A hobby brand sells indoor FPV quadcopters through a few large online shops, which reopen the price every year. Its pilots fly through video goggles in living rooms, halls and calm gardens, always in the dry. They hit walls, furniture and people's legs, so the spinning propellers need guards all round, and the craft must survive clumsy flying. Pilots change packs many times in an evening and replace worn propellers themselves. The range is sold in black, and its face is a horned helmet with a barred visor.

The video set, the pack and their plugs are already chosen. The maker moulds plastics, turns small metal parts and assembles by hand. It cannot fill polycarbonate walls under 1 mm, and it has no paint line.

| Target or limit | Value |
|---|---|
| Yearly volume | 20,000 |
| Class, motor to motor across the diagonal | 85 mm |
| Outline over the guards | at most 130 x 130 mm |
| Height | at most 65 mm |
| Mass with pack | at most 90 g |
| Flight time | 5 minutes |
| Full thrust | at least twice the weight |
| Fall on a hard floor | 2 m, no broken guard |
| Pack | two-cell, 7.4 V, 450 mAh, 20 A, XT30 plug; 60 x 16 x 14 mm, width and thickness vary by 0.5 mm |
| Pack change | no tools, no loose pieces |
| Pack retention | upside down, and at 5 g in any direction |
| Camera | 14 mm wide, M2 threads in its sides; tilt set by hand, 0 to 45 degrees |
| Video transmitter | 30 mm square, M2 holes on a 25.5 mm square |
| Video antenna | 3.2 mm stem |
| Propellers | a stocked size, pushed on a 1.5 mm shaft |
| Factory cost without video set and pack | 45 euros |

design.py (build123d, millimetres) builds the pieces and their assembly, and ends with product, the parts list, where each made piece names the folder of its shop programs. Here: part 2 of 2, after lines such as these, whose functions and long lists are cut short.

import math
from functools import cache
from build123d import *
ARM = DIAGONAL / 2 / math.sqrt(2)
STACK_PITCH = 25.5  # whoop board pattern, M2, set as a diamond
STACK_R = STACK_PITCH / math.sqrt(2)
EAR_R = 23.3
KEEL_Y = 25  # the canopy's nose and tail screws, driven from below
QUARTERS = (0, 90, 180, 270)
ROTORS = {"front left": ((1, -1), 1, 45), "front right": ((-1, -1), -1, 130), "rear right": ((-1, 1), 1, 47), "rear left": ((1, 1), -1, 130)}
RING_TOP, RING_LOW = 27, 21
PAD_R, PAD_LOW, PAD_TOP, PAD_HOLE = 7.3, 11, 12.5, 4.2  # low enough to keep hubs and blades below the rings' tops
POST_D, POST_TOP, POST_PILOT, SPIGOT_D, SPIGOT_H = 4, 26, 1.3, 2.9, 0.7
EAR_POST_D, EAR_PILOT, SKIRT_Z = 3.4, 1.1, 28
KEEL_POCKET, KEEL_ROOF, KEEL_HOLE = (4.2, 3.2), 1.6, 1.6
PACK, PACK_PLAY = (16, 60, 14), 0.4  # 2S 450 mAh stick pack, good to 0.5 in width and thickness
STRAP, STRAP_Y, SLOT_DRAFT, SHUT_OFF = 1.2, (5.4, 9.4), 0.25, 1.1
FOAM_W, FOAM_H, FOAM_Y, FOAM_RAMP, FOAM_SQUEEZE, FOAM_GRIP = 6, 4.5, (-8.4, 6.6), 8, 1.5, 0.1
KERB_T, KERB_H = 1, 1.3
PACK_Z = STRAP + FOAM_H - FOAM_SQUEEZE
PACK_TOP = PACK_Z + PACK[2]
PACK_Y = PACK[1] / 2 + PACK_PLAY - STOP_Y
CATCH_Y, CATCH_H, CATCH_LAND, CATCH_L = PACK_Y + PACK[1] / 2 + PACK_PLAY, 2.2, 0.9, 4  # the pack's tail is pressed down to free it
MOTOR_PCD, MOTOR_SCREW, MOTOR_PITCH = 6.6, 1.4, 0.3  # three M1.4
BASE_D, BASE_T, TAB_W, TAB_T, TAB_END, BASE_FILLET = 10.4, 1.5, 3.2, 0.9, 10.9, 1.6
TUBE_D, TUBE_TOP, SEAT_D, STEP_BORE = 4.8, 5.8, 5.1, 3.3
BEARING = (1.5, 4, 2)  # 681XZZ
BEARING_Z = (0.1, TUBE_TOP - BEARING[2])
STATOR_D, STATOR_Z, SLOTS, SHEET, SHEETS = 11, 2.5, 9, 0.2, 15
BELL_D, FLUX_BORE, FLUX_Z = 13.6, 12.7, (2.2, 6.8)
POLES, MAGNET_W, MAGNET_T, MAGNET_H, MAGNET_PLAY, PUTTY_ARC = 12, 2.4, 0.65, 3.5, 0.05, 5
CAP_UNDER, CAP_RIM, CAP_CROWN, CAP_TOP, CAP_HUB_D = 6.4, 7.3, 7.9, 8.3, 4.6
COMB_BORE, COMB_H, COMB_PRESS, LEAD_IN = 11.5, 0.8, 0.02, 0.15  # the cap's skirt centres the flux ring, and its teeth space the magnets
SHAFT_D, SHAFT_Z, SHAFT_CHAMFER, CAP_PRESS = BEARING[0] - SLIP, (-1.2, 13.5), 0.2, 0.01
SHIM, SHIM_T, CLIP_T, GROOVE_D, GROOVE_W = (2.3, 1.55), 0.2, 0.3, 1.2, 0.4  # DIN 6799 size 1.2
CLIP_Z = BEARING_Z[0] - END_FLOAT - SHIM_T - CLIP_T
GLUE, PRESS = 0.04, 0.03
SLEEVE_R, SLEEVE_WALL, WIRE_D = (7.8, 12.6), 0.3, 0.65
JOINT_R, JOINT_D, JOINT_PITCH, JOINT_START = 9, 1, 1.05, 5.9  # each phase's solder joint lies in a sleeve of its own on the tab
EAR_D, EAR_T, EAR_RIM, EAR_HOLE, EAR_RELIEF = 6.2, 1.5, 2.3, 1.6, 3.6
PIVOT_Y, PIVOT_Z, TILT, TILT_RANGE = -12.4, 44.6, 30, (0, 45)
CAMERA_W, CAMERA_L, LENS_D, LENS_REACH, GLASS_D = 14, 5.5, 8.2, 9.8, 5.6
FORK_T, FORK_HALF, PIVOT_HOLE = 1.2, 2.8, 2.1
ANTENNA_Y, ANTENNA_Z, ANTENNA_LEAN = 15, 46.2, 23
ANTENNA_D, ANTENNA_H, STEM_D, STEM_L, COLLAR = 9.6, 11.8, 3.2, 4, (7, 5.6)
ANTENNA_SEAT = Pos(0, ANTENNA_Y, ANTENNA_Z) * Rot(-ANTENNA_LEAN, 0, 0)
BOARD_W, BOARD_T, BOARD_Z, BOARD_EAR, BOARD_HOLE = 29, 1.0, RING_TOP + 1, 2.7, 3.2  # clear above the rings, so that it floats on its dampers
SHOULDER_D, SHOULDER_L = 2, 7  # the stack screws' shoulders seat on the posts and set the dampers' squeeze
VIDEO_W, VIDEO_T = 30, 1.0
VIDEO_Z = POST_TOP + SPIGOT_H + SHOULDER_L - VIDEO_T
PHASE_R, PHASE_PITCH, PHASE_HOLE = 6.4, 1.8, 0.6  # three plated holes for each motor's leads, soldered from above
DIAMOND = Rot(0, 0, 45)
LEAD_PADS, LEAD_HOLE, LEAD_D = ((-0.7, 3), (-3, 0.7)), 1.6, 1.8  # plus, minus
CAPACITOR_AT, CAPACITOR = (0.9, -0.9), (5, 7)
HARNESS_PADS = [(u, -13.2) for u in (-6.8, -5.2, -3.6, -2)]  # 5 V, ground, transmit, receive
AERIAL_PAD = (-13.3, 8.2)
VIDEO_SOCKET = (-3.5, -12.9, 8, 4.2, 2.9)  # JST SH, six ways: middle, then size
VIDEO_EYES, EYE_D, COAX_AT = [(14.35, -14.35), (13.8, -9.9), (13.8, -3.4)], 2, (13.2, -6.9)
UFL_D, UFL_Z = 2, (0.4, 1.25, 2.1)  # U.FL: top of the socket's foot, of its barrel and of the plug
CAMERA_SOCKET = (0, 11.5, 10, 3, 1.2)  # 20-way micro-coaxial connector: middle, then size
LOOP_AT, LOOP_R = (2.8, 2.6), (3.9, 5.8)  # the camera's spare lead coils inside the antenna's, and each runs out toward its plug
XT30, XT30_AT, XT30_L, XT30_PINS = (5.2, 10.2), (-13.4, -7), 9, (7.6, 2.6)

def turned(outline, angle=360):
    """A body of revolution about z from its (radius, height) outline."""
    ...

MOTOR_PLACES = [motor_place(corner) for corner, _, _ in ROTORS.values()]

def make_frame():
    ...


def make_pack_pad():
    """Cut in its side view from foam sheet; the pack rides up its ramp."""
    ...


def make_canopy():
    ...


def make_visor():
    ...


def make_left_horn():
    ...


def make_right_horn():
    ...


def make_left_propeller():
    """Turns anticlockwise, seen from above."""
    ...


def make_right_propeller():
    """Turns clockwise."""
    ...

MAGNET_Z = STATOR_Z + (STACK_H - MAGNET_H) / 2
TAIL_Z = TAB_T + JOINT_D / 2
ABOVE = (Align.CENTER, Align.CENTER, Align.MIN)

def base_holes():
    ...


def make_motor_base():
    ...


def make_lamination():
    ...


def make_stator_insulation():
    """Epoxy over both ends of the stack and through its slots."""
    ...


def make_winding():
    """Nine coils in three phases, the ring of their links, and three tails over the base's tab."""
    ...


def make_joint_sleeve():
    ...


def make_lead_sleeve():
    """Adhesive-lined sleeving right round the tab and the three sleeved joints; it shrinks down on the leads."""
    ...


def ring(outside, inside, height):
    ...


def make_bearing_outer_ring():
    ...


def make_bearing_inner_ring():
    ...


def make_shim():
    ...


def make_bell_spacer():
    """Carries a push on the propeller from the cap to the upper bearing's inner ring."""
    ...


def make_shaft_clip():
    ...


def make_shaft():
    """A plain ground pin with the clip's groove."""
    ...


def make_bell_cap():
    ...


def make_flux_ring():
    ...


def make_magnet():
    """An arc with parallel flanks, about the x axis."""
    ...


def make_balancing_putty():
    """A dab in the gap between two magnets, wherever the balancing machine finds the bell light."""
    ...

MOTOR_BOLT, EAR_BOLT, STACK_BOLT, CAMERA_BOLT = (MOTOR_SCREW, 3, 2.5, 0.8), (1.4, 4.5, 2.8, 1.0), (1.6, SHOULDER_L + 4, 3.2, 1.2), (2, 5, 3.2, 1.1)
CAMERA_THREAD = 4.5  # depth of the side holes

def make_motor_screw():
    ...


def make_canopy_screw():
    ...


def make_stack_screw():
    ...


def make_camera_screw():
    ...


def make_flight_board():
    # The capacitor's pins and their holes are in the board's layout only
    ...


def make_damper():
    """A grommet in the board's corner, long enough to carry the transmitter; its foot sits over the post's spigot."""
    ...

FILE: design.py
def make_capacitor():
    r, high = CAPACITOR[0] / 2, CAPACITOR[1]
    return turned([(0, 0), (r, 0), (r, -0.9), (r - 0.25, -1.3), (r, -1.7), (r, 0.4 - high), (r - 0.4, -high), (0, -high)])


# ---- Video system
def make_video_transmitter():
    with BuildPart() as board:
        with BuildSketch():
            RectangleRounded(VIDEO_W, VIDEO_W, 1.5)
            with Locations(VIDEO_EYES[0]):
                Circle(EYE_D / 2 + 0.08)
            with GridLocations(STACK_PITCH, STACK_PITCH, 2, 2):
                Circle(1.05, mode=Mode.SUBTRACT)
            with Locations(*VIDEO_EYES):
                Circle(EYE_D / 2 - 0.4, mode=Mode.SUBTRACT)
        extrude(amount=VIDEO_T)
        with Locations(*[(*at, VIDEO_T - 0.2) for at in VIDEO_EYES]):
            Cylinder(EYE_D / 2, 0.2, align=ABOVE, mode=Mode.SUBTRACT)
        # Radio chips underneath; camera connector and two rows of small parts on top
        with Locations((0, 0, -1.2)):
            Box(20, 15, 1.2, align=ABOVE)
        u, v, wide, deep, high = CAMERA_SOCKET
        with Locations((u, v, VIDEO_T)):
            Box(wide, deep, high, align=ABOVE)
            Box(wide - 1.6, deep - 1.4, high, align=ABOVE, mode=Mode.SUBTRACT)
        with Locations((11.6, 3.6, VIDEO_T)):
            with GridLocations(2.2, 1.6, 2, 6):
                Box(1.2, 0.7, 0.5, align=ABOVE)
    return board.part


def make_transmitter_shield():
    with BuildPart() as shield:
        with BuildSketch():
            RectangleRounded(18, 18, 1)
        extrude(amount=1.5)
        chamfer(shield.edges().group_by(Axis.Z)[-1], 0.3)
    return shield.part


def make_transmitter_eyelet():
    return ring(EYE_D, EYE_D - 0.8, 0.2)


def make_antenna_socket():
    """U.FL socket."""
    with BuildPart() as socket:
        Box(2.8, 2.8, UFL_Z[0], align=ABOVE)
        Cylinder(UFL_D / 2, UFL_Z[1], align=ABOVE)
    return socket.part


def make_antenna_plug():
    """U.FL plug; it passes through the antenna's bore in the canopy end first."""
    foot, barrel, top = UFL_Z
    with BuildPart() as plug:
        with Locations((0, 0, foot)):
            Cylinder(UFL_D / 2 + 0.2, top - foot, align=ABOVE)
            Cylinder((UFL_D - PRESS) / 2, barrel - foot, align=ABOVE, mode=Mode.SUBTRACT)
        with Locations((-1.5, 0, barrel)):
            Box(3, 1.2, top - barrel, align=ABOVE)
    return plug.part


def make_camera_plug():
    """Presses down into the transmitter's connector; the lead leaves by its long side."""
    _, _, wide, deep, high = CAMERA_SOCKET
    with BuildPart() as plug:
        Box(wide - 1.6 + PRESS, deep - 1.4, high, align=ABOVE)
        with Locations((0, 0, high)):
            Box(wide - 1, deep, 1.4, align=ABOVE)
    return plug.part


def make_harness_socket():
    _, _, wide, deep, high = VIDEO_SOCKET
    with BuildPart() as socket:
        Box(wide, deep, high, align=ABOVE)
        with Locations((0, -deep / 2, high / 2)):
            Box(wide - 1.2, 2 * (deep - 1.2), high - 1, mode=Mode.SUBTRACT)
    return socket.part


def make_harness_plug():
    _, _, wide, deep, high = VIDEO_SOCKET
    with BuildPart() as plug:
        with Locations((0, deep / 2 - 1.2, high / 2)):
            Box(wide - 1.2 + PRESS, deep - 0.6, high - 1, align=(Align.CENTER, Align.MAX, Align.CENTER))
    return plug.part


def make_camera():
    """Looks along z from its pivot, which is the x axis."""
    r, front = LENS_D / 2, CAMERA_L / 2
    with BuildPart() as camera:
        Box(CAMERA_W, CAMERA_W, CAMERA_L)
        chamfer(camera.edges().filter_by(Axis.Z), 0.8)
        add(turned([(0, front), (r + 0.9, front), (r + 0.9, front + 2.4), (r - 0.4, front + 2.8), (r - 0.4, LENS_REACH - 3), (r, LENS_REACH - 3), (r, LENS_REACH - 0.3), (r - 0.3, LENS_REACH),
                    (GLASS_D / 2 + 0.4, LENS_REACH), (GLASS_D / 2, LENS_REACH - 0.3), (GLASS_D / 2, LENS_REACH - 1), (0, LENS_REACH - 1)]))
        with Locations(Plane.YZ.offset(CAMERA_W / 2), Plane.YZ.offset(-CAMERA_W / 2)):
            Cylinder(CAMERA_BOLT[0] / 2, 2 * CAMERA_THREAD, mode=Mode.SUBTRACT)
    return camera.part


def make_lens():
    with BuildPart() as lens:
        with BuildSketch(Plane.XZ):
            with BuildLine():
                Polyline((0, 0.95), (0, 0), (GLASS_D / 2, 0), (GLASS_D / 2, 0.45), (1.4, 0.45), (1.4, 0.6))
                TangentArc((0, 0.95), (1.4, 0.6), tangent=(1, 0))
            make_face()
        revolve(axis=Axis.Z)
    return lens.part


def make_video_antenna():
    with BuildPart() as antenna:
        stem, r = STEM_D / 2, ANTENNA_D / 2
        with BuildSketch(Plane.XZ) as section:
            Polygon((0, -STEM_L), (stem - 0.3, -STEM_L), (stem, 0.5 - STEM_L), (stem, 0), (stem + 0.4, 0), (r, 0.7), (r, ANTENNA_H), (0, ANTENNA_H), align=None)
            fillet(section.vertices().group_by(Axis.X)[-1], 0.6)
        revolve(axis=Axis.Z)
    return antenna.part


# ---- Supply
def make_battery():
    with BuildPart() as pack:
        Box(*PACK, align=ABOVE)
        fillet(pack.edges(), 1.5)
        with Locations((-PACK[0] / 2 - 1.5, PACK[1] / 2 - 4, 4)):
            Box(3, 4, 7.5, align=ABOVE)  # balance plug, laid back on the pack's side
    return pack.part


def xt30(start, length, inset):
    """A length of the XT30 section along y; the chamfered edge is its key."""
    with BuildPart() as shell:
        with BuildSketch(Plane.XZ.offset(-start)) as section:
            with Locations((0, XT30[1] / 2)):
                Rectangle(XT30[0] - 2 * inset, XT30[1] - 2 * inset)
            chamfer(section.vertices().group_by(Axis.Y)[-1], 1.3)
        extrude(amount=-length)
    return shell.part


def make_lead_plug():
    with BuildPart() as plug:
        add(xt30(0, XT30_L + 2, 0))
        add(xt30(XT30_L - 3.5, 5.5, 0.6), mode=Mode.SUBTRACT)
    return plug.part


def make_pack_plug():
    with BuildPart() as plug:
        add(xt30(XT30_L + 2, XT30_L - 2, 0))
        add(xt30(XT30_L - 3.5, 5.5, 0.6 - PRESS / 2))
    return plug.part


# ---- Places
ON_PADS = [place * Pos(0, 0, PAD_TOP) for place in MOTOR_PLACES]
UNDER_BOARD = [Rot(0, 0, math.degrees(math.atan2(y, x))) * Pos(PHASE_R, 0, BOARD_Z) for (x, y), _, _ in ROTORS.values()]
ON_BOARD, ON_VIDEO = DIAMOND * Pos(0, 0, BOARD_Z), DIAMOND * Pos(0, 0, VIDEO_Z + VIDEO_T)
CAMERA_PLACE = Pos(0, PIVOT_Y, PIVOT_Z) * Rot(90 - TILT, 0, 0)
CANOPY_SCREWS = [*(Pos(x, 0, SKIRT_Z + EAR_T) for x in (EAR_R, -EAR_R)), *(Pos(0, y, SKIRT_Z - KEEL_ROOF) * Rot(180, 0, 0) for y in (KEEL_Y, -KEEL_Y))]


def propeller_places(hand):
    return [Pos(x * ARM, y * ARM, PAD_TOP + CAP_TOP) * Rot(0, 0, angle) for (x, y), way, angle in ROTORS.values() if way == hand]


def spot(place, *point):
    return (place * Pos(*point)).position


def run(d, finish, points, first=None, last=None, bodies=(), ways=None):
    """A cable through points, each with the way that it runs there."""
    points = [Vector(p) for p in points]
    between = [(b - p).normalized() + (p - a).normalized() for a, p, b in zip(points, points[1:], points[2:])]
    ways = map(Vector, ways or [first or points[1] - points[0], *between, last or points[-1] - points[-2]])
    bodies = [*bodies, *["frame"] * len(points)]
    return {"d": d, "finish": finish, "through": [[body, [round(v, 2) for v in p], [round(v, 2) for v in way.normalized()]] for body, p, way in zip(bodies, points, ways)]}


def motor_leads(k):
    """Three twisted wires from a motor's tails, between its inner struts, round the battery strap and up into the flight board."""
    sx, sy = list(ROTORS.values())[k][0]
    pad, holes, steps = ON_PADS[k], UNDER_BOARD[k], 16
    level = (PACK_TOP + RING_LOW) / 2 + 0.5
    way = Edge.make_spline([spot(pad, SLEEVE_R[1] + 1.6, 0, TAIL_Z + 0.3), spot(pad, 19.5, 0, 4.7), Vector(12.2 * sx, 12.7 * sy, level - 0.6), Vector(8.6 * sx, 12 * sy, level),
                            Vector(6.2 * sx, 8.8 * sy, level + 0.1)])
    leads = []
    for wire in (-1, 0, 1):
        twist = []
        for step in range(steps + 1):
            along = way % (step / steps)
            side = Vector(0, 0, 1).cross(along).normalized()
            twist.append(way @ (step / steps) + side.rotate(Axis((0, 0, 0), along), 90 - 120 * wire + 47 * step) * 0.4)
        rise, end = (spot(holes, 0, PHASE_PITCH * wire, z) for z in (-4, 0.5))
        joint = [spot(pad, r, pitch * wire, TAIL_Z) for r, pitch in ((JOINT_R, JOINT_PITCH), (TAB_END, JOINT_PITCH), (SLEEVE_R[1], WIRE_D + 0.05))]
        leads.append(run(WIRE_D, "black rubber", [*joint, *twist, rise, end], first=(-sx, -sy, 0), last=(0, 0, 1)))
    return leads


def supply_leads():
    """Two 20 AWG silicone leads from the board, out between the straps and in a loop to the XT30 pair beside the pack, and two on to the pack's end."""
    (x, y), r, end = XT30_AT, 3 * LEAD_D, PACK_Y + PACK[1] / 2
    down, out, ahead, rear = (0, 0, -1), (-1, 0, 0), (0, -1, 0), (0, 1, 0)
    leads = []
    for pad, finish, z, aside in zip(LEAD_PADS, ("red rubber", "black rubber"), XT30_PINS, (LEAD_D + 0.2, 0)):
        top, level = spot(ON_BOARD, *pad, 0.5), (PACK_TOP + RING_LOW) / 2 + 0.2
        loop = [(x - aside, y, level), (x - aside / 2, y - (level - z) / 2, (level + z) / 2), (x, y, z)]
        leads.append(run(LEAD_D, finish, [top, (top.X, top.Y, level + r), (top.X - r, top.Y, level), *loop], ways=(down, down, out, ahead, (aside / 10, 0, -1), rear)))
        leads.append(run(LEAD_D, finish, [(x, y + 2 * XT30_L, z), (x, end, z + 2), (x + r, end + r, z + 3.4), (x + 2 * r, end, z + 4.4)], ways=(rear, (0, 1, 0.1), (1, 0, 0.1), (0, -1, 0))))
    return leads


def service_loop(middle, r, heights, turns):
    """Points of spare lead, coiled under the canopy's roof from one angle to another."""
    steps = round(abs(turns[1] - turns[0]) / 45)
    return [Vector(*middle, heights[0] + (heights[1] - heights[0]) * k / steps) + Vector(r, 0).rotate(Axis.Z, turns[0] + (turns[1] - turns[0]) * k / steps) for k in range(steps + 1)]


def signal_leads():
    leads = []
    u, v, _, deep, high = VIDEO_SOCKET
    inward = spot(DIAMOND, 0, 1, 0)
    for pin, (pad, colour) in enumerate(zip(HARNESS_PADS, ("red", "black", "white", "grey"))):
        way = u + pin - 2.5
        leads.append(run(0.6, colour + " rubber", [spot(ON_BOARD, *pad, BOARD_T), spot(ON_BOARD, (pad[0] + way) / 2, pad[1] - 2.4, BOARD_T + 2.7), spot(ON_VIDEO, way, v - deep / 2 - 2.6, high / 2 - 2), spot(ON_VIDEO, way, v - deep / 2 - 0.6, high / 2)],
                         ways=((0, 0, 1), Vector(0, 0, 0.3) - inward, (0, 0, 1), inward)))
    # Both video leads are long enough to be plugged in with the canopy held beside the stack
    u, v, _, deep, high = CAMERA_SOCKET
    back, plug = spot(CAMERA_PLACE, 0, 3, -CAMERA_L / 2), spot(ON_VIDEO, u, v - deep / 2, high + 0.8)
    loop = service_loop(LOOP_AT, LOOP_R[0], (42.4, 36.9), (160, -470))
    leads.append(run(1.2, "black rubber", [back, *loop, plug], first=spot(Rot(90 - TILT, 0, 0), 0, 0, -1), last=spot(DIAMOND, 0, 1, -0.1), bodies=("camera",)))
    stem, plug = spot(ANTENNA_SEAT, 0, 0, -STEM_L), spot(ON_VIDEO, COAX_AT[0] - 3, COAX_AT[1], 1.7)
    loop = service_loop(LOOP_AT, LOOP_R[1], (39.2, 37.6), (190, 650))
    leads.append(run(0.8, "grey rubber", [stem, *loop, plug], first=spot(Rot(-ANTENNA_LEAN, 0, 0), 0, 0, -1), last=spot(DIAMOND, 1, 0, -0.4)))
    aerial = spot(ON_BOARD, *AERIAL_PAD, BOARD_T)
    leads.append(run(0.5, "red rubber", [aerial, (-15.2, -6.2, 31), (-13, -11.4, 32), (-8.4, -18, 35), (-2.6, -21.8, 36.4), (3.4, -21.4, 36.4)], first=(0, 0, 1)))
    return leads


def copies(name, count, k=0):
    """The names of the k-th set of count copies."""
    return [f"{name}-{k * count + n + 1}" for n in range(count)]


def thread(male, d, pitch, start, end):
    return {"male": male, "d": d, "pitch": pitch, "from": list(start), "to": list(end)}


def bolt(name, size, pitch, grams, shoulder=0):
    return {"bought": name, "material": "steel", "finish": "blackened steel", "grams": grams, "threads": [thread(True, size[0], pitch, (0, 0, -shoulder), (0, 0, -size[1]))]}


def made(folder, material, finish, **more):
    return {"folder": folder, "material": material, "finish": finish, **more}


def bought(name, material, finish, grams, **more):
    return {"bought": name, "material": material, "finish": finish, "grams": grams, **more}


def put(names, way=None, travel=20):
    return {"put": [names] if isinstance(names, str) else names, **({"from": list(way), "travel": travel} if way else {})}


if __name__ == "__main__":
    base, lamination, insulation, winding = make_motor_base(), make_lamination(), make_stator_insulation(), make_winding()
    joint_sleeve, sleeve = make_joint_sleeve(), make_lead_sleeve()
    outer_ring, inner_ring, spacer, shim, clip = make_bearing_outer_ring(), make_bearing_inner_ring(), make_bell_spacer(), make_shim(), make_shaft_clip()
    shaft, cap, flux_ring, magnet, putty = make_shaft(), make_bell_cap(), make_flux_ring(), make_magnet(), make_balancing_putty()
    left_propeller, right_propeller = make_left_propeller(), make_right_propeller()
    motor_screw, canopy_screw, stack_screw, camera_screw = make_motor_screw(), make_canopy_screw(), make_stack_screw(), make_camera_screw()
    damper, eyelet = make_damper(), make_transmitter_eyelet()

    assembly = Compound(children=[
        Pos() * make_frame(),  # Frame-1
        Plane.YZ.location * Pos(0, STRAP, -FOAM_W / 2) * make_pack_pad(),  # Pack pad-1
        *[pad * base for pad in ON_PADS],  # Motor base
        *[pad * Pos(0, 0, STATOR_Z + n * SHEET) * lamination for pad in ON_PADS for n in range(SHEETS)],  # Stator lamination
        *[pad * Pos(0, 0, STATOR_Z) * insulation for pad in ON_PADS],  # Stator insulation
        *[pad * winding for pad in ON_PADS],  # Stator winding
        *[pad * Pos(JOINT_START, JOINT_PITCH * wire, TAIL_Z) * Rot(0, 90, 0) * joint_sleeve for pad in ON_PADS for wire in (-1, 0, 1)],  # Joint sleeve
        *[pad * sleeve for pad in ON_PADS],  # Lead sleeve
        *[pad * Pos(0, 0, z) * outer_ring for pad in ON_PADS for z in BEARING_Z],  # Bearing outer ring
        *[pad * Pos(0, 0, z) * inner_ring for pad in ON_PADS for z in BEARING_Z],  # Bearing inner ring
        *[pad * shaft for pad in ON_PADS],  # Motor shaft
        *[pad * cap for pad in ON_PADS],  # Bell cap
        *[pad * Pos(0, 0, FLUX_Z[0]) * flux_ring for pad in ON_PADS],  # Rotor flux ring
        *[pad * Rot(0, 0, 360 / POLES * n) * Pos(0, 0, MAGNET_Z) * magnet for pad in ON_PADS for n in range(POLES)],  # Rotor magnet
        *[pad * Rot(0, 0, (360 / POLES - PUTTY_ARC) / 2) * Pos(0, 0, MAGNET_Z) * putty for pad in ON_PADS],  # Balancing putty
        *[pad * Pos(0, 0, TUBE_TOP) * spacer for pad in ON_PADS],  # Bell spacer
        *[pad * Pos(0, 0, CLIP_Z + CLIP_T) * shim for pad in ON_PADS],  # Shim
        *[pad * Pos(0, 0, CLIP_Z) * clip for pad in ON_PADS],  # Shaft clip
        *[place * Pos(at.X, at.Y, PAD_LOW) * Rot(180, 0, 0) * motor_screw for place in MOTOR_PLACES for at in base_holes()],  # Motor screw
        *[place * left_propeller for place in propeller_places(1)],  # Anticlockwise propeller
        *[place * right_propeller for place in propeller_places(-1)],  # Clockwise propeller
        ON_BOARD * make_flight_board(),  # Flight board-1
        *[Rot(0, 0, turn) * Pos(STACK_R, 0, POST_TOP) * damper for turn in QUARTERS],  # Damper
        ON_BOARD * Pos(*CAPACITOR_AT) * make_capacitor(),  # Capacitor-1
        ON_VIDEO * Pos(0, 0, -VIDEO_T) * make_video_transmitter(),  # Video transmitter-1
        ON_VIDEO * make_transmitter_shield(),  # Transmitter shield-1
        *[ON_VIDEO * Pos(*at, -0.2) * eyelet for at in VIDEO_EYES],  # Transmitter eyelet
        ON_VIDEO * Pos(*COAX_AT) * make_antenna_socket(),  # Antenna socket-1
        ON_VIDEO * Pos(*COAX_AT) * make_antenna_plug(),  # Antenna plug-1
        ON_VIDEO * Pos(*CAMERA_SOCKET[:2]) * make_camera_plug(),  # Camera plug-1
        ON_VIDEO * Pos(*VIDEO_SOCKET[:2]) * make_harness_socket(),  # Harness socket-1
        ON_VIDEO * Pos(*VIDEO_SOCKET[:2]) * make_harness_plug(),  # Harness plug-1
        *[Rot(0, 0, turn) * Pos(STACK_R, 0, VIDEO_Z + VIDEO_T) * stack_screw for turn in QUARTERS],  # Stack screw
        Pos() * make_canopy(),  # Canopy-1
        Pos() * make_visor(),  # Visor-1
        Pos() * make_left_horn(),  # Left horn-1
        Pos() * make_right_horn(),  # Right horn-1
        *[place * canopy_screw for place in CANOPY_SCREWS],  # Canopy screw
        CAMERA_PLACE * make_camera(),  # Camera-1
        CAMERA_PLACE * Pos(0, 0, LENS_REACH - 1) * make_lens(),  # Camera lens-1
        *[Pos(side * (CAMERA_W / 2 + FORK_T), PIVOT_Y, PIVOT_Z) * Rot(0, 90 * side, 0) * camera_screw for side in (1, -1)],  # Camera screw
        ANTENNA_SEAT * make_video_antenna(),  # Video antenna-1
        Pos(0, PACK_Y, PACK_Z) * make_battery(),  # Battery-1
        Pos(*XT30_AT) * make_lead_plug(),  # Lead plug-1
        Pos(*XT30_AT) * make_pack_plug(),  # Pack plug-1
    ])

    UP, DOWN, BLACK, SMOKE = (0, 0, 1), (0, 0, -1), "#232426 plastic", "dark grey clear plastic"
    TRANSMITTER, CAMERA, BALL_BEARING = "digital video transmitter 5.8 GHz 350 mW 5 V 8 GB", "digital camera 14 mm 1080p", "ball bearing 681XZZ 1.5 x 4 x 2"
    PROPELLERS = ["Anticlockwise propeller-1", "Clockwise propeller-1", "Anticlockwise propeller-2", "Clockwise propeller-2"]
    VIDEO_PARTS = ["Video transmitter-1", "Transmitter shield-1", *copies("Transmitter eyelet", 3), "Antenna socket-1", "Harness socket-1"]
    bodies, joins, joints, drives, motor_steps = {"frame": ["Frame-1"]}, [], [], [], []
    for k, (name, ((sx, sy), hand, _)) in enumerate(ROTORS.items()):
        n, rotor, inward = k + 1, name + " rotor", (-sx, -sy, 0)
        sheets, magnets, outers, inners = copies("Stator lamination", SHEETS, k), copies("Rotor magnet", POLES, k), copies("Bearing outer ring", 2, k), copies("Bearing inner ring", 2, k)
        tails = copies("Joint sleeve", 3, k)
        bodies[rotor] = [*(f"{piece}-{n}" for piece in ("Motor shaft", "Bell cap", "Rotor flux ring", "Balancing putty", "Bell spacer", "Shim", "Shaft clip")), PROPELLERS[k], *magnets, *inners]
        joins += [[upper, lower, "glue"] for lower, upper in zip(sheets, sheets[1:])] + [[f"Stator insulation-{n}", sheets[0], "glue"], [f"Stator winding-{n}", f"Stator insulation-{n}", "tie"]]
        joins += [[copy, f"Motor base-{n}", "glue"] for copy in [*sheets, f"Lead sleeve-{n}"]] + [[copy, f"Lead sleeve-{n}", "glue"] for copy in tails] + [[copy, f"Motor base-{n}", "press"] for copy in outers]
        joins += [[copy, f"Rotor flux ring-{n}", "glue"] for copy in [*magnets, f"Balancing putty-{n}"]] + [[f"Rotor flux ring-{n}", f"Bell cap-{n}", "press"]]
        joins += [[copy, f"Motor shaft-{n}", "press"] for copy in [f"Bell cap-{n}", PROPELLERS[k]]]
        joins += [[copy, f"Motor shaft-{n}", "press"] for copy in inners]
        joins += [[f"Shaft clip-{n}", f"Motor shaft-{n}", "snap"]]
        joints.append({"name": rotor, "type": "hinge", "on": "frame", "moves": rotor, "at": [sx * ARM, sy * ARM, PAD_TOP + STATOR_Z], "axis": [0, 0, hand]})
        # 11,000 rpm/V gives 0.87 mN m/A, less 0.2 mN m for iron and bearings: 3.1 A lasting. The peak is where the controller's limit of 5.5 V meets the propeller:
        # 48,000 rpm make 4.36 V, and the rest drives 5.2 A through 0.22 ohm of winding, leads and bridge
        drives.append({"joint": rotor, "by": [f"Stator winding-{n}", f"Rotor flux ring-{n}"], "rated": 0.0025, "peak": 0.0043, "speed": 48000 * 6})
        # The sheets are baked to a stack by their varnish, then coated and wound. The finished bell is spun and balanced with putty to 2 mg mm (G 6.3)
        motor_steps += [
            {"group": f"stator {n}", "steps": [put(sheets[0]), *[put(sheet, UP, 5) for sheet in sheets[1:]],
                                               {"put": [f"Stator insulation-{n}"], "in_place": "poured"}, {"put": [f"Stator winding-{n}"], "in_place": "wound"}]},
            {"group": f"bell {n}", "steps": [put(f"Bell cap-{n}"), put(f"Motor shaft-{n}", DOWN), put(f"Rotor flux ring-{n}", DOWN), put(magnets, DOWN),
                                             {"put": [f"Balancing putty-{n}"], "in_place": "poured"}, put(f"Bell spacer-{n}", DOWN)]},
            {"group": f"motor {n}", "steps": [put(f"Motor base-{n}"), put([outers[0], inners[0]], DOWN), put([outers[1], inners[1]], UP), put(f"@stator {n}", UP),
                                              *[put(tail, inward) for tail in tails], put(f"Lead sleeve-{n}", inward),
                                              put(f"@bell {n}", UP), put(f"Shim-{n}", DOWN), put(f"Shaft clip-{n}", (sx, sy, 0))]},
            put(f"@motor {n}", UP, 30), put(copies("Motor screw", 3, k), DOWN)]
    bodies["camera"] = ["Camera-1", "Camera lens-1", *copies("Camera screw", 2)]
    joints.append({"name": "camera tilt", "type": "hinge", "on": "frame", "moves": "camera", "at": [0, PIVOT_Y, PIVOT_Z], "axis": [-1, 0, 0],
                   "range": [angle - TILT for angle in TILT_RANGE], "holds_by": ["Camera screw-1", "Canopy-1"]})
    joins += [[copy, "Canopy-1", "press"] for copy in ("Visor-1", "Left horn-1", "Right horn-1", "Video antenna-1")]
    joins += [["Capacitor-1", "Flight board-1", "solder"], ["Pack pad-1", "Frame-1", "press"], ["Battery-1", "Frame-1", "snap"]]
    # Plugs are held by their contacts
    joins += [[plug + "-1", socket + "-1", "press"] for plug, socket in (("Harness plug", "Harness socket"), ("Antenna plug", "Antenna socket"), ("Camera plug", "Video transmitter"), ("Pack plug", "Lead plug"))]
    tip = math.degrees(math.atan2(CATCH_H + 0.1, PACK[1] - 4))  # the pack goes in tail low, under the catch
    spin = lambda turns: {joint["name"]: 360 * turns for joint in joints[:4]}

    product = {
        "name": "85 mm brushless whoop FPV quadcopter",
        "yearly": 20000,
        "pieces": {
            "Frame": made("frame", "PP", BLACK),
            "Pack pad": made("pack_pad", "foam", "black rubber"),
            "Canopy": made("canopy", "PP", BLACK),
            "Visor": made("visor", "PP", BLACK),
            "Left horn": made("left_horn", "PP", BLACK),
            "Right horn": made("right_horn", "PP", BLACK),
            "Motor base": made("motor_base", "aluminium 6061-T6", "black anodised", threads=[thread(False, MOTOR_SCREW, MOTOR_PITCH, at, at + Vector(0, 0, BASE_T)) for at in base_holes()]),
            "Stator lamination": made("lamination", "electrical steel M270-35A", "steel"),
            "Motor shaft": made("shaft", "stainless steel 420", "stainless steel"),
            "Bell cap": made("bell_cap", "aluminium 6061-T6", "black anodised"),
            "Rotor flux ring": made("flux_ring", "mild steel S235", "blackened steel"),
            "Flight board": made("flight_board", "FR4", "black"),
            "Damper": made("damper", "silicone", "black rubber"),
            "Anticlockwise propeller": bought("two-blade propeller 2015 CCW, 2 x 1.5 inch, for a 1.5 mm shaft", "PC", SMOKE, 0.5),
            "Clockwise propeller": bought("two-blade propeller 2015 CW, 2 x 1.5 inch, for a 1.5 mm shaft", "PC", SMOKE, 0.5),
            "Stator winding": bought("enamelled copper wire 0.22, nine coils for a sensorless brushless motor 1103 11000 rpm/V", "copper", "copper", 0.6),
            "Stator insulation": bought("insulating epoxy resin coat, class F, 0.1 thick", "resin", "#2f5d46 plastic", 0.04),
            "Rotor magnet": bought("arc magnet N52H 3.5 x 2.4 x 0.65", "neodymium", "nickel", 0.041),
            "Balancing putty": bought("two-part epoxy resin putty for balancing", "resin", "#3f6fb0 plastic", 0.002),
            "Joint sleeve": bought("thin-wall heat-shrink sleeve 1.2", "rubber", "black rubber", 0.002),
            "Lead sleeve": bought("adhesive-lined heat-shrink sleeve 4.8", "rubber", "black rubber", 0.04),
            "Bearing outer ring": bought(BALL_BEARING, "steel", "steel", 0.1),
            "Bearing inner ring": bought(BALL_BEARING, "steel", "steel", 0.04),
            "Bell spacer": bought("spacer washer 1.5 x 2.3 x 0.6", "brass", "brass", 0.012),
            "Shim": bought("shim washer 1.5 x 2.3 x 0.2", "brass", "brass", 0.004),
            "Shaft clip": bought("E-clip DIN 6799 size 1.2", "spring steel", "blackened steel", 0.01, flexible=True),
            "Motor screw": bolt("pan head screw M1.4 x 3 with thread lock", MOTOR_BOLT, MOTOR_PITCH, 0.06),
            "Canopy screw": bolt("thread-forming pan head screw 1.4 x 4.5", EAR_BOLT, -0.45, 0.09),
            "Stack screw": bolt("thread-forming shoulder screw 1.6 x 4, shoulder 2 x 7", STACK_BOLT, -0.5, 0.29, SHOULDER_L),
            "Camera screw": bolt("pan head screw M2 x 5 with nylon patch", CAMERA_BOLT, 0.4, 0.16),
            "Capacitor": bought("low-ESR electrolytic capacitor 100 uF 16 V 5 x 7", "aluminium", "black plastic", 0.3),
            "Video transmitter": bought(TRANSMITTER, "FR4", "#14181f plastic", 6.2),
            "Transmitter shield": bought(TRANSMITTER, "nickel silver", "#3a3d42 paint", 1.1),
            "Transmitter eyelet": {"bought": TRANSMITTER, "material": "brass", "finish": "gold"},
            "Antenna socket": bought(TRANSMITTER, "brass", "gold", 0.06),
            "Antenna plug": bought("plug U.FL on 70 mm of 0.81 coaxial lead", "brass", "gold", 0.04),
            "Camera plug": bought("20-way micro-coaxial plug on 70 mm of lead", "PA6", "black plastic", 0.3),
            "Harness socket": bought(TRANSMITTER, "PA6", "#d9cba6 plastic", 0.12),
            "Harness plug": bought("plug JST SHR-06V-S", "PA6", "#e6dfc8 plastic", 0.05),
            "Camera": bought(CAMERA, "ABS", "black plastic", 2.4, threads=[thread(False, 2, 0.4, (side * CAMERA_W / 2, 0, 0), (side * (CAMERA_W / 2 - CAMERA_THREAD), 0, 0)) for side in (1, -1)]),
            "Camera lens": bought(CAMERA, "glass", "#0e1a24 plastic", 0.1),
            "Video antenna": bought("stub antenna 5.8 GHz LHCP", "ABS", "#f0141e plastic", 1.6),
            "Battery": bought("lithium polymer battery 2S 7.4 V 0.45 Ah 45C with balance lead", "lithium polymer", "black plastic", 26.5),
            "Lead plug": bought("connector XT30U-M 30 A", "PA6", "#e8b820 plastic", 0.9),
            "Pack plug": bought("connector XT30U-F 30 A", "PA6", "#e8b820 plastic", 0.9),
        },
        "bodies": bodies,
        "joins": joins,
        "joints": joints,
        "stops": [{"joint": "camera tilt", "at": angle - TILT, "between": ["Camera-1", "Canopy-1"]} for angle in TILT_RANGE],
        "drives": drives,
        "balances": True,
        # Rails: pack 7.4 V (8.4 full), 20 A, through the XT30 pair and two 20 AWG leads to J1, the shunt, four bridges and their gate drivers;
        #   4.8 V, 2 A, from the board's converter through the harness to the video transmitter; 3.3 V, 0.3 A, for processors, gyro and receiver.
        # Limits, set in the flight controller: it reads the pack's volts and cuts the bridges' duty so that no motor sees over 5.5 V (74% at 7.4 V, 65% at 8.4 V).
        #   At full throttle the pack sags to 6.7 V and gives 4 x 4.3 A + 1.1 A for video and logic = 18.3 A. It also reads the shunt and takes the throttle back at 20 A,
        #   and a speed controller stops a motor that stalls.
        # The motor leads carry 1 to 2 A in hover and 5 A in bursts, too much for small plugs at 1 A a pin, so they are soldered into the board.
        # The board has no sink: it is cooled by the propellers' air, and must not run at full throttle without it.
        # Each motor: its own speed controller (six 12 A transistors) and three twisted leads; back-EMF on the same leads gives its position.
        # Camera: coaxial bundle to the transmitter. Video antenna: U.FL lead. Receiver: 31 mm wire inside the nose.
        # Stop: the radio's disarm switch or a lost link shuts all bridges; the XT30 isolates. The pack has no protection circuit: the board measures its volts and amps, and warns the pilot.
        "cables": [lead for k in range(len(ROTORS)) for lead in motor_leads(k)] + supply_leads() + signal_leads(),

        "order": [
            put("Frame-1"), {"put": ["Pack pad-1"], "path": [[0, 0, KERB_H + 1], [20, 0, 0]]}, *motor_steps,
            {"group": "flight board", "steps": [put("Flight board-1"), put("Capacitor-1", DOWN), put(copies("Damper", 4), UP)]},
            # The motor leads are threaded up through the board as it comes down, then soldered and trimmed from above
            put("@flight board", UP, 30),
            put(VIDEO_PARTS, UP), put("Harness plug-1", (1, -1, 0), 8), put(copies("Stack screw", 4), UP),
            {"group": "canopy", "steps": [put("Canopy-1"), put(["Camera-1", "Camera lens-1"], DOWN, 30), put("Camera screw-1", (1, 0, 0)), put("Camera screw-2", (-1, 0, 0)),
                                          put("Visor-1", UP), put(["Left horn-1", "Right horn-1"], (0, 1, 0)), put("Video antenna-1", tuple(spot(Rot(-ANTENNA_LEAN, 0, 0), 0, 0, 1)))]},
            # With the canopy held beside the stack, both video leads are plugged in from above
            put(["Camera plug-1", "Antenna plug-1"], UP),
            put("@canopy", UP, 30), put(copies("Canopy screw", 2), UP, 40), put(copies("Canopy screw", 2, 1), DOWN, 30), put(PROPELLERS, UP),
            {**put("Battery-1", tuple(spot(Rot(-tip, 0, 0), 0, 1, 0)), 70), "turn": {"at": [0, PACK_Y - PACK[1] / 2, PACK_TOP], "axis": [1, 0, 0], "angle": -tip}},
            put("Lead plug-1", (-1, 0, 0), 10), put("Pack plug-1", (0, 1, 0), 10),
        ],
        "show": [{"move": {"camera tilt": -TILT}, "seconds": 0.7}, {"move": {"camera tilt": 10}, "seconds": 0.9}, {"move": spin(2), "seconds": 1.4}, {"move": spin(14), "seconds": 3, "steady": True}],
        "tolerances": {
            "Motor base": {"features": [{"at": [0, 0, z + BEARING[2] / 2], "size": "JS6"} for z in BEARING_Z]},
            "Motor shaft": {"features": [{"at": [SHAFT_D / 2, 0, CAP_UNDER], "size": "js5"}]},
            "Bell cap": {"features": [{"at": [0, 0, CAP_RIM], "size": "JS6"}, {"at": [(FLUX_BORE + COMB_PRESS) / 2, 0, CAP_UNDER], "size": [-0.006, 0.006], "position": 0.02}]},
            "Rotor flux ring": {"features": [{"at": [FLUX_BORE / 2, 0, MAGNET_H], "size": [-0.006, 0.006]}]},
        },
        "spec": {"grams": 80.2, "size": [115.7, 115.7, None], "volts": 7.4, "watts": 36, "run_hours": 0.083},
    }
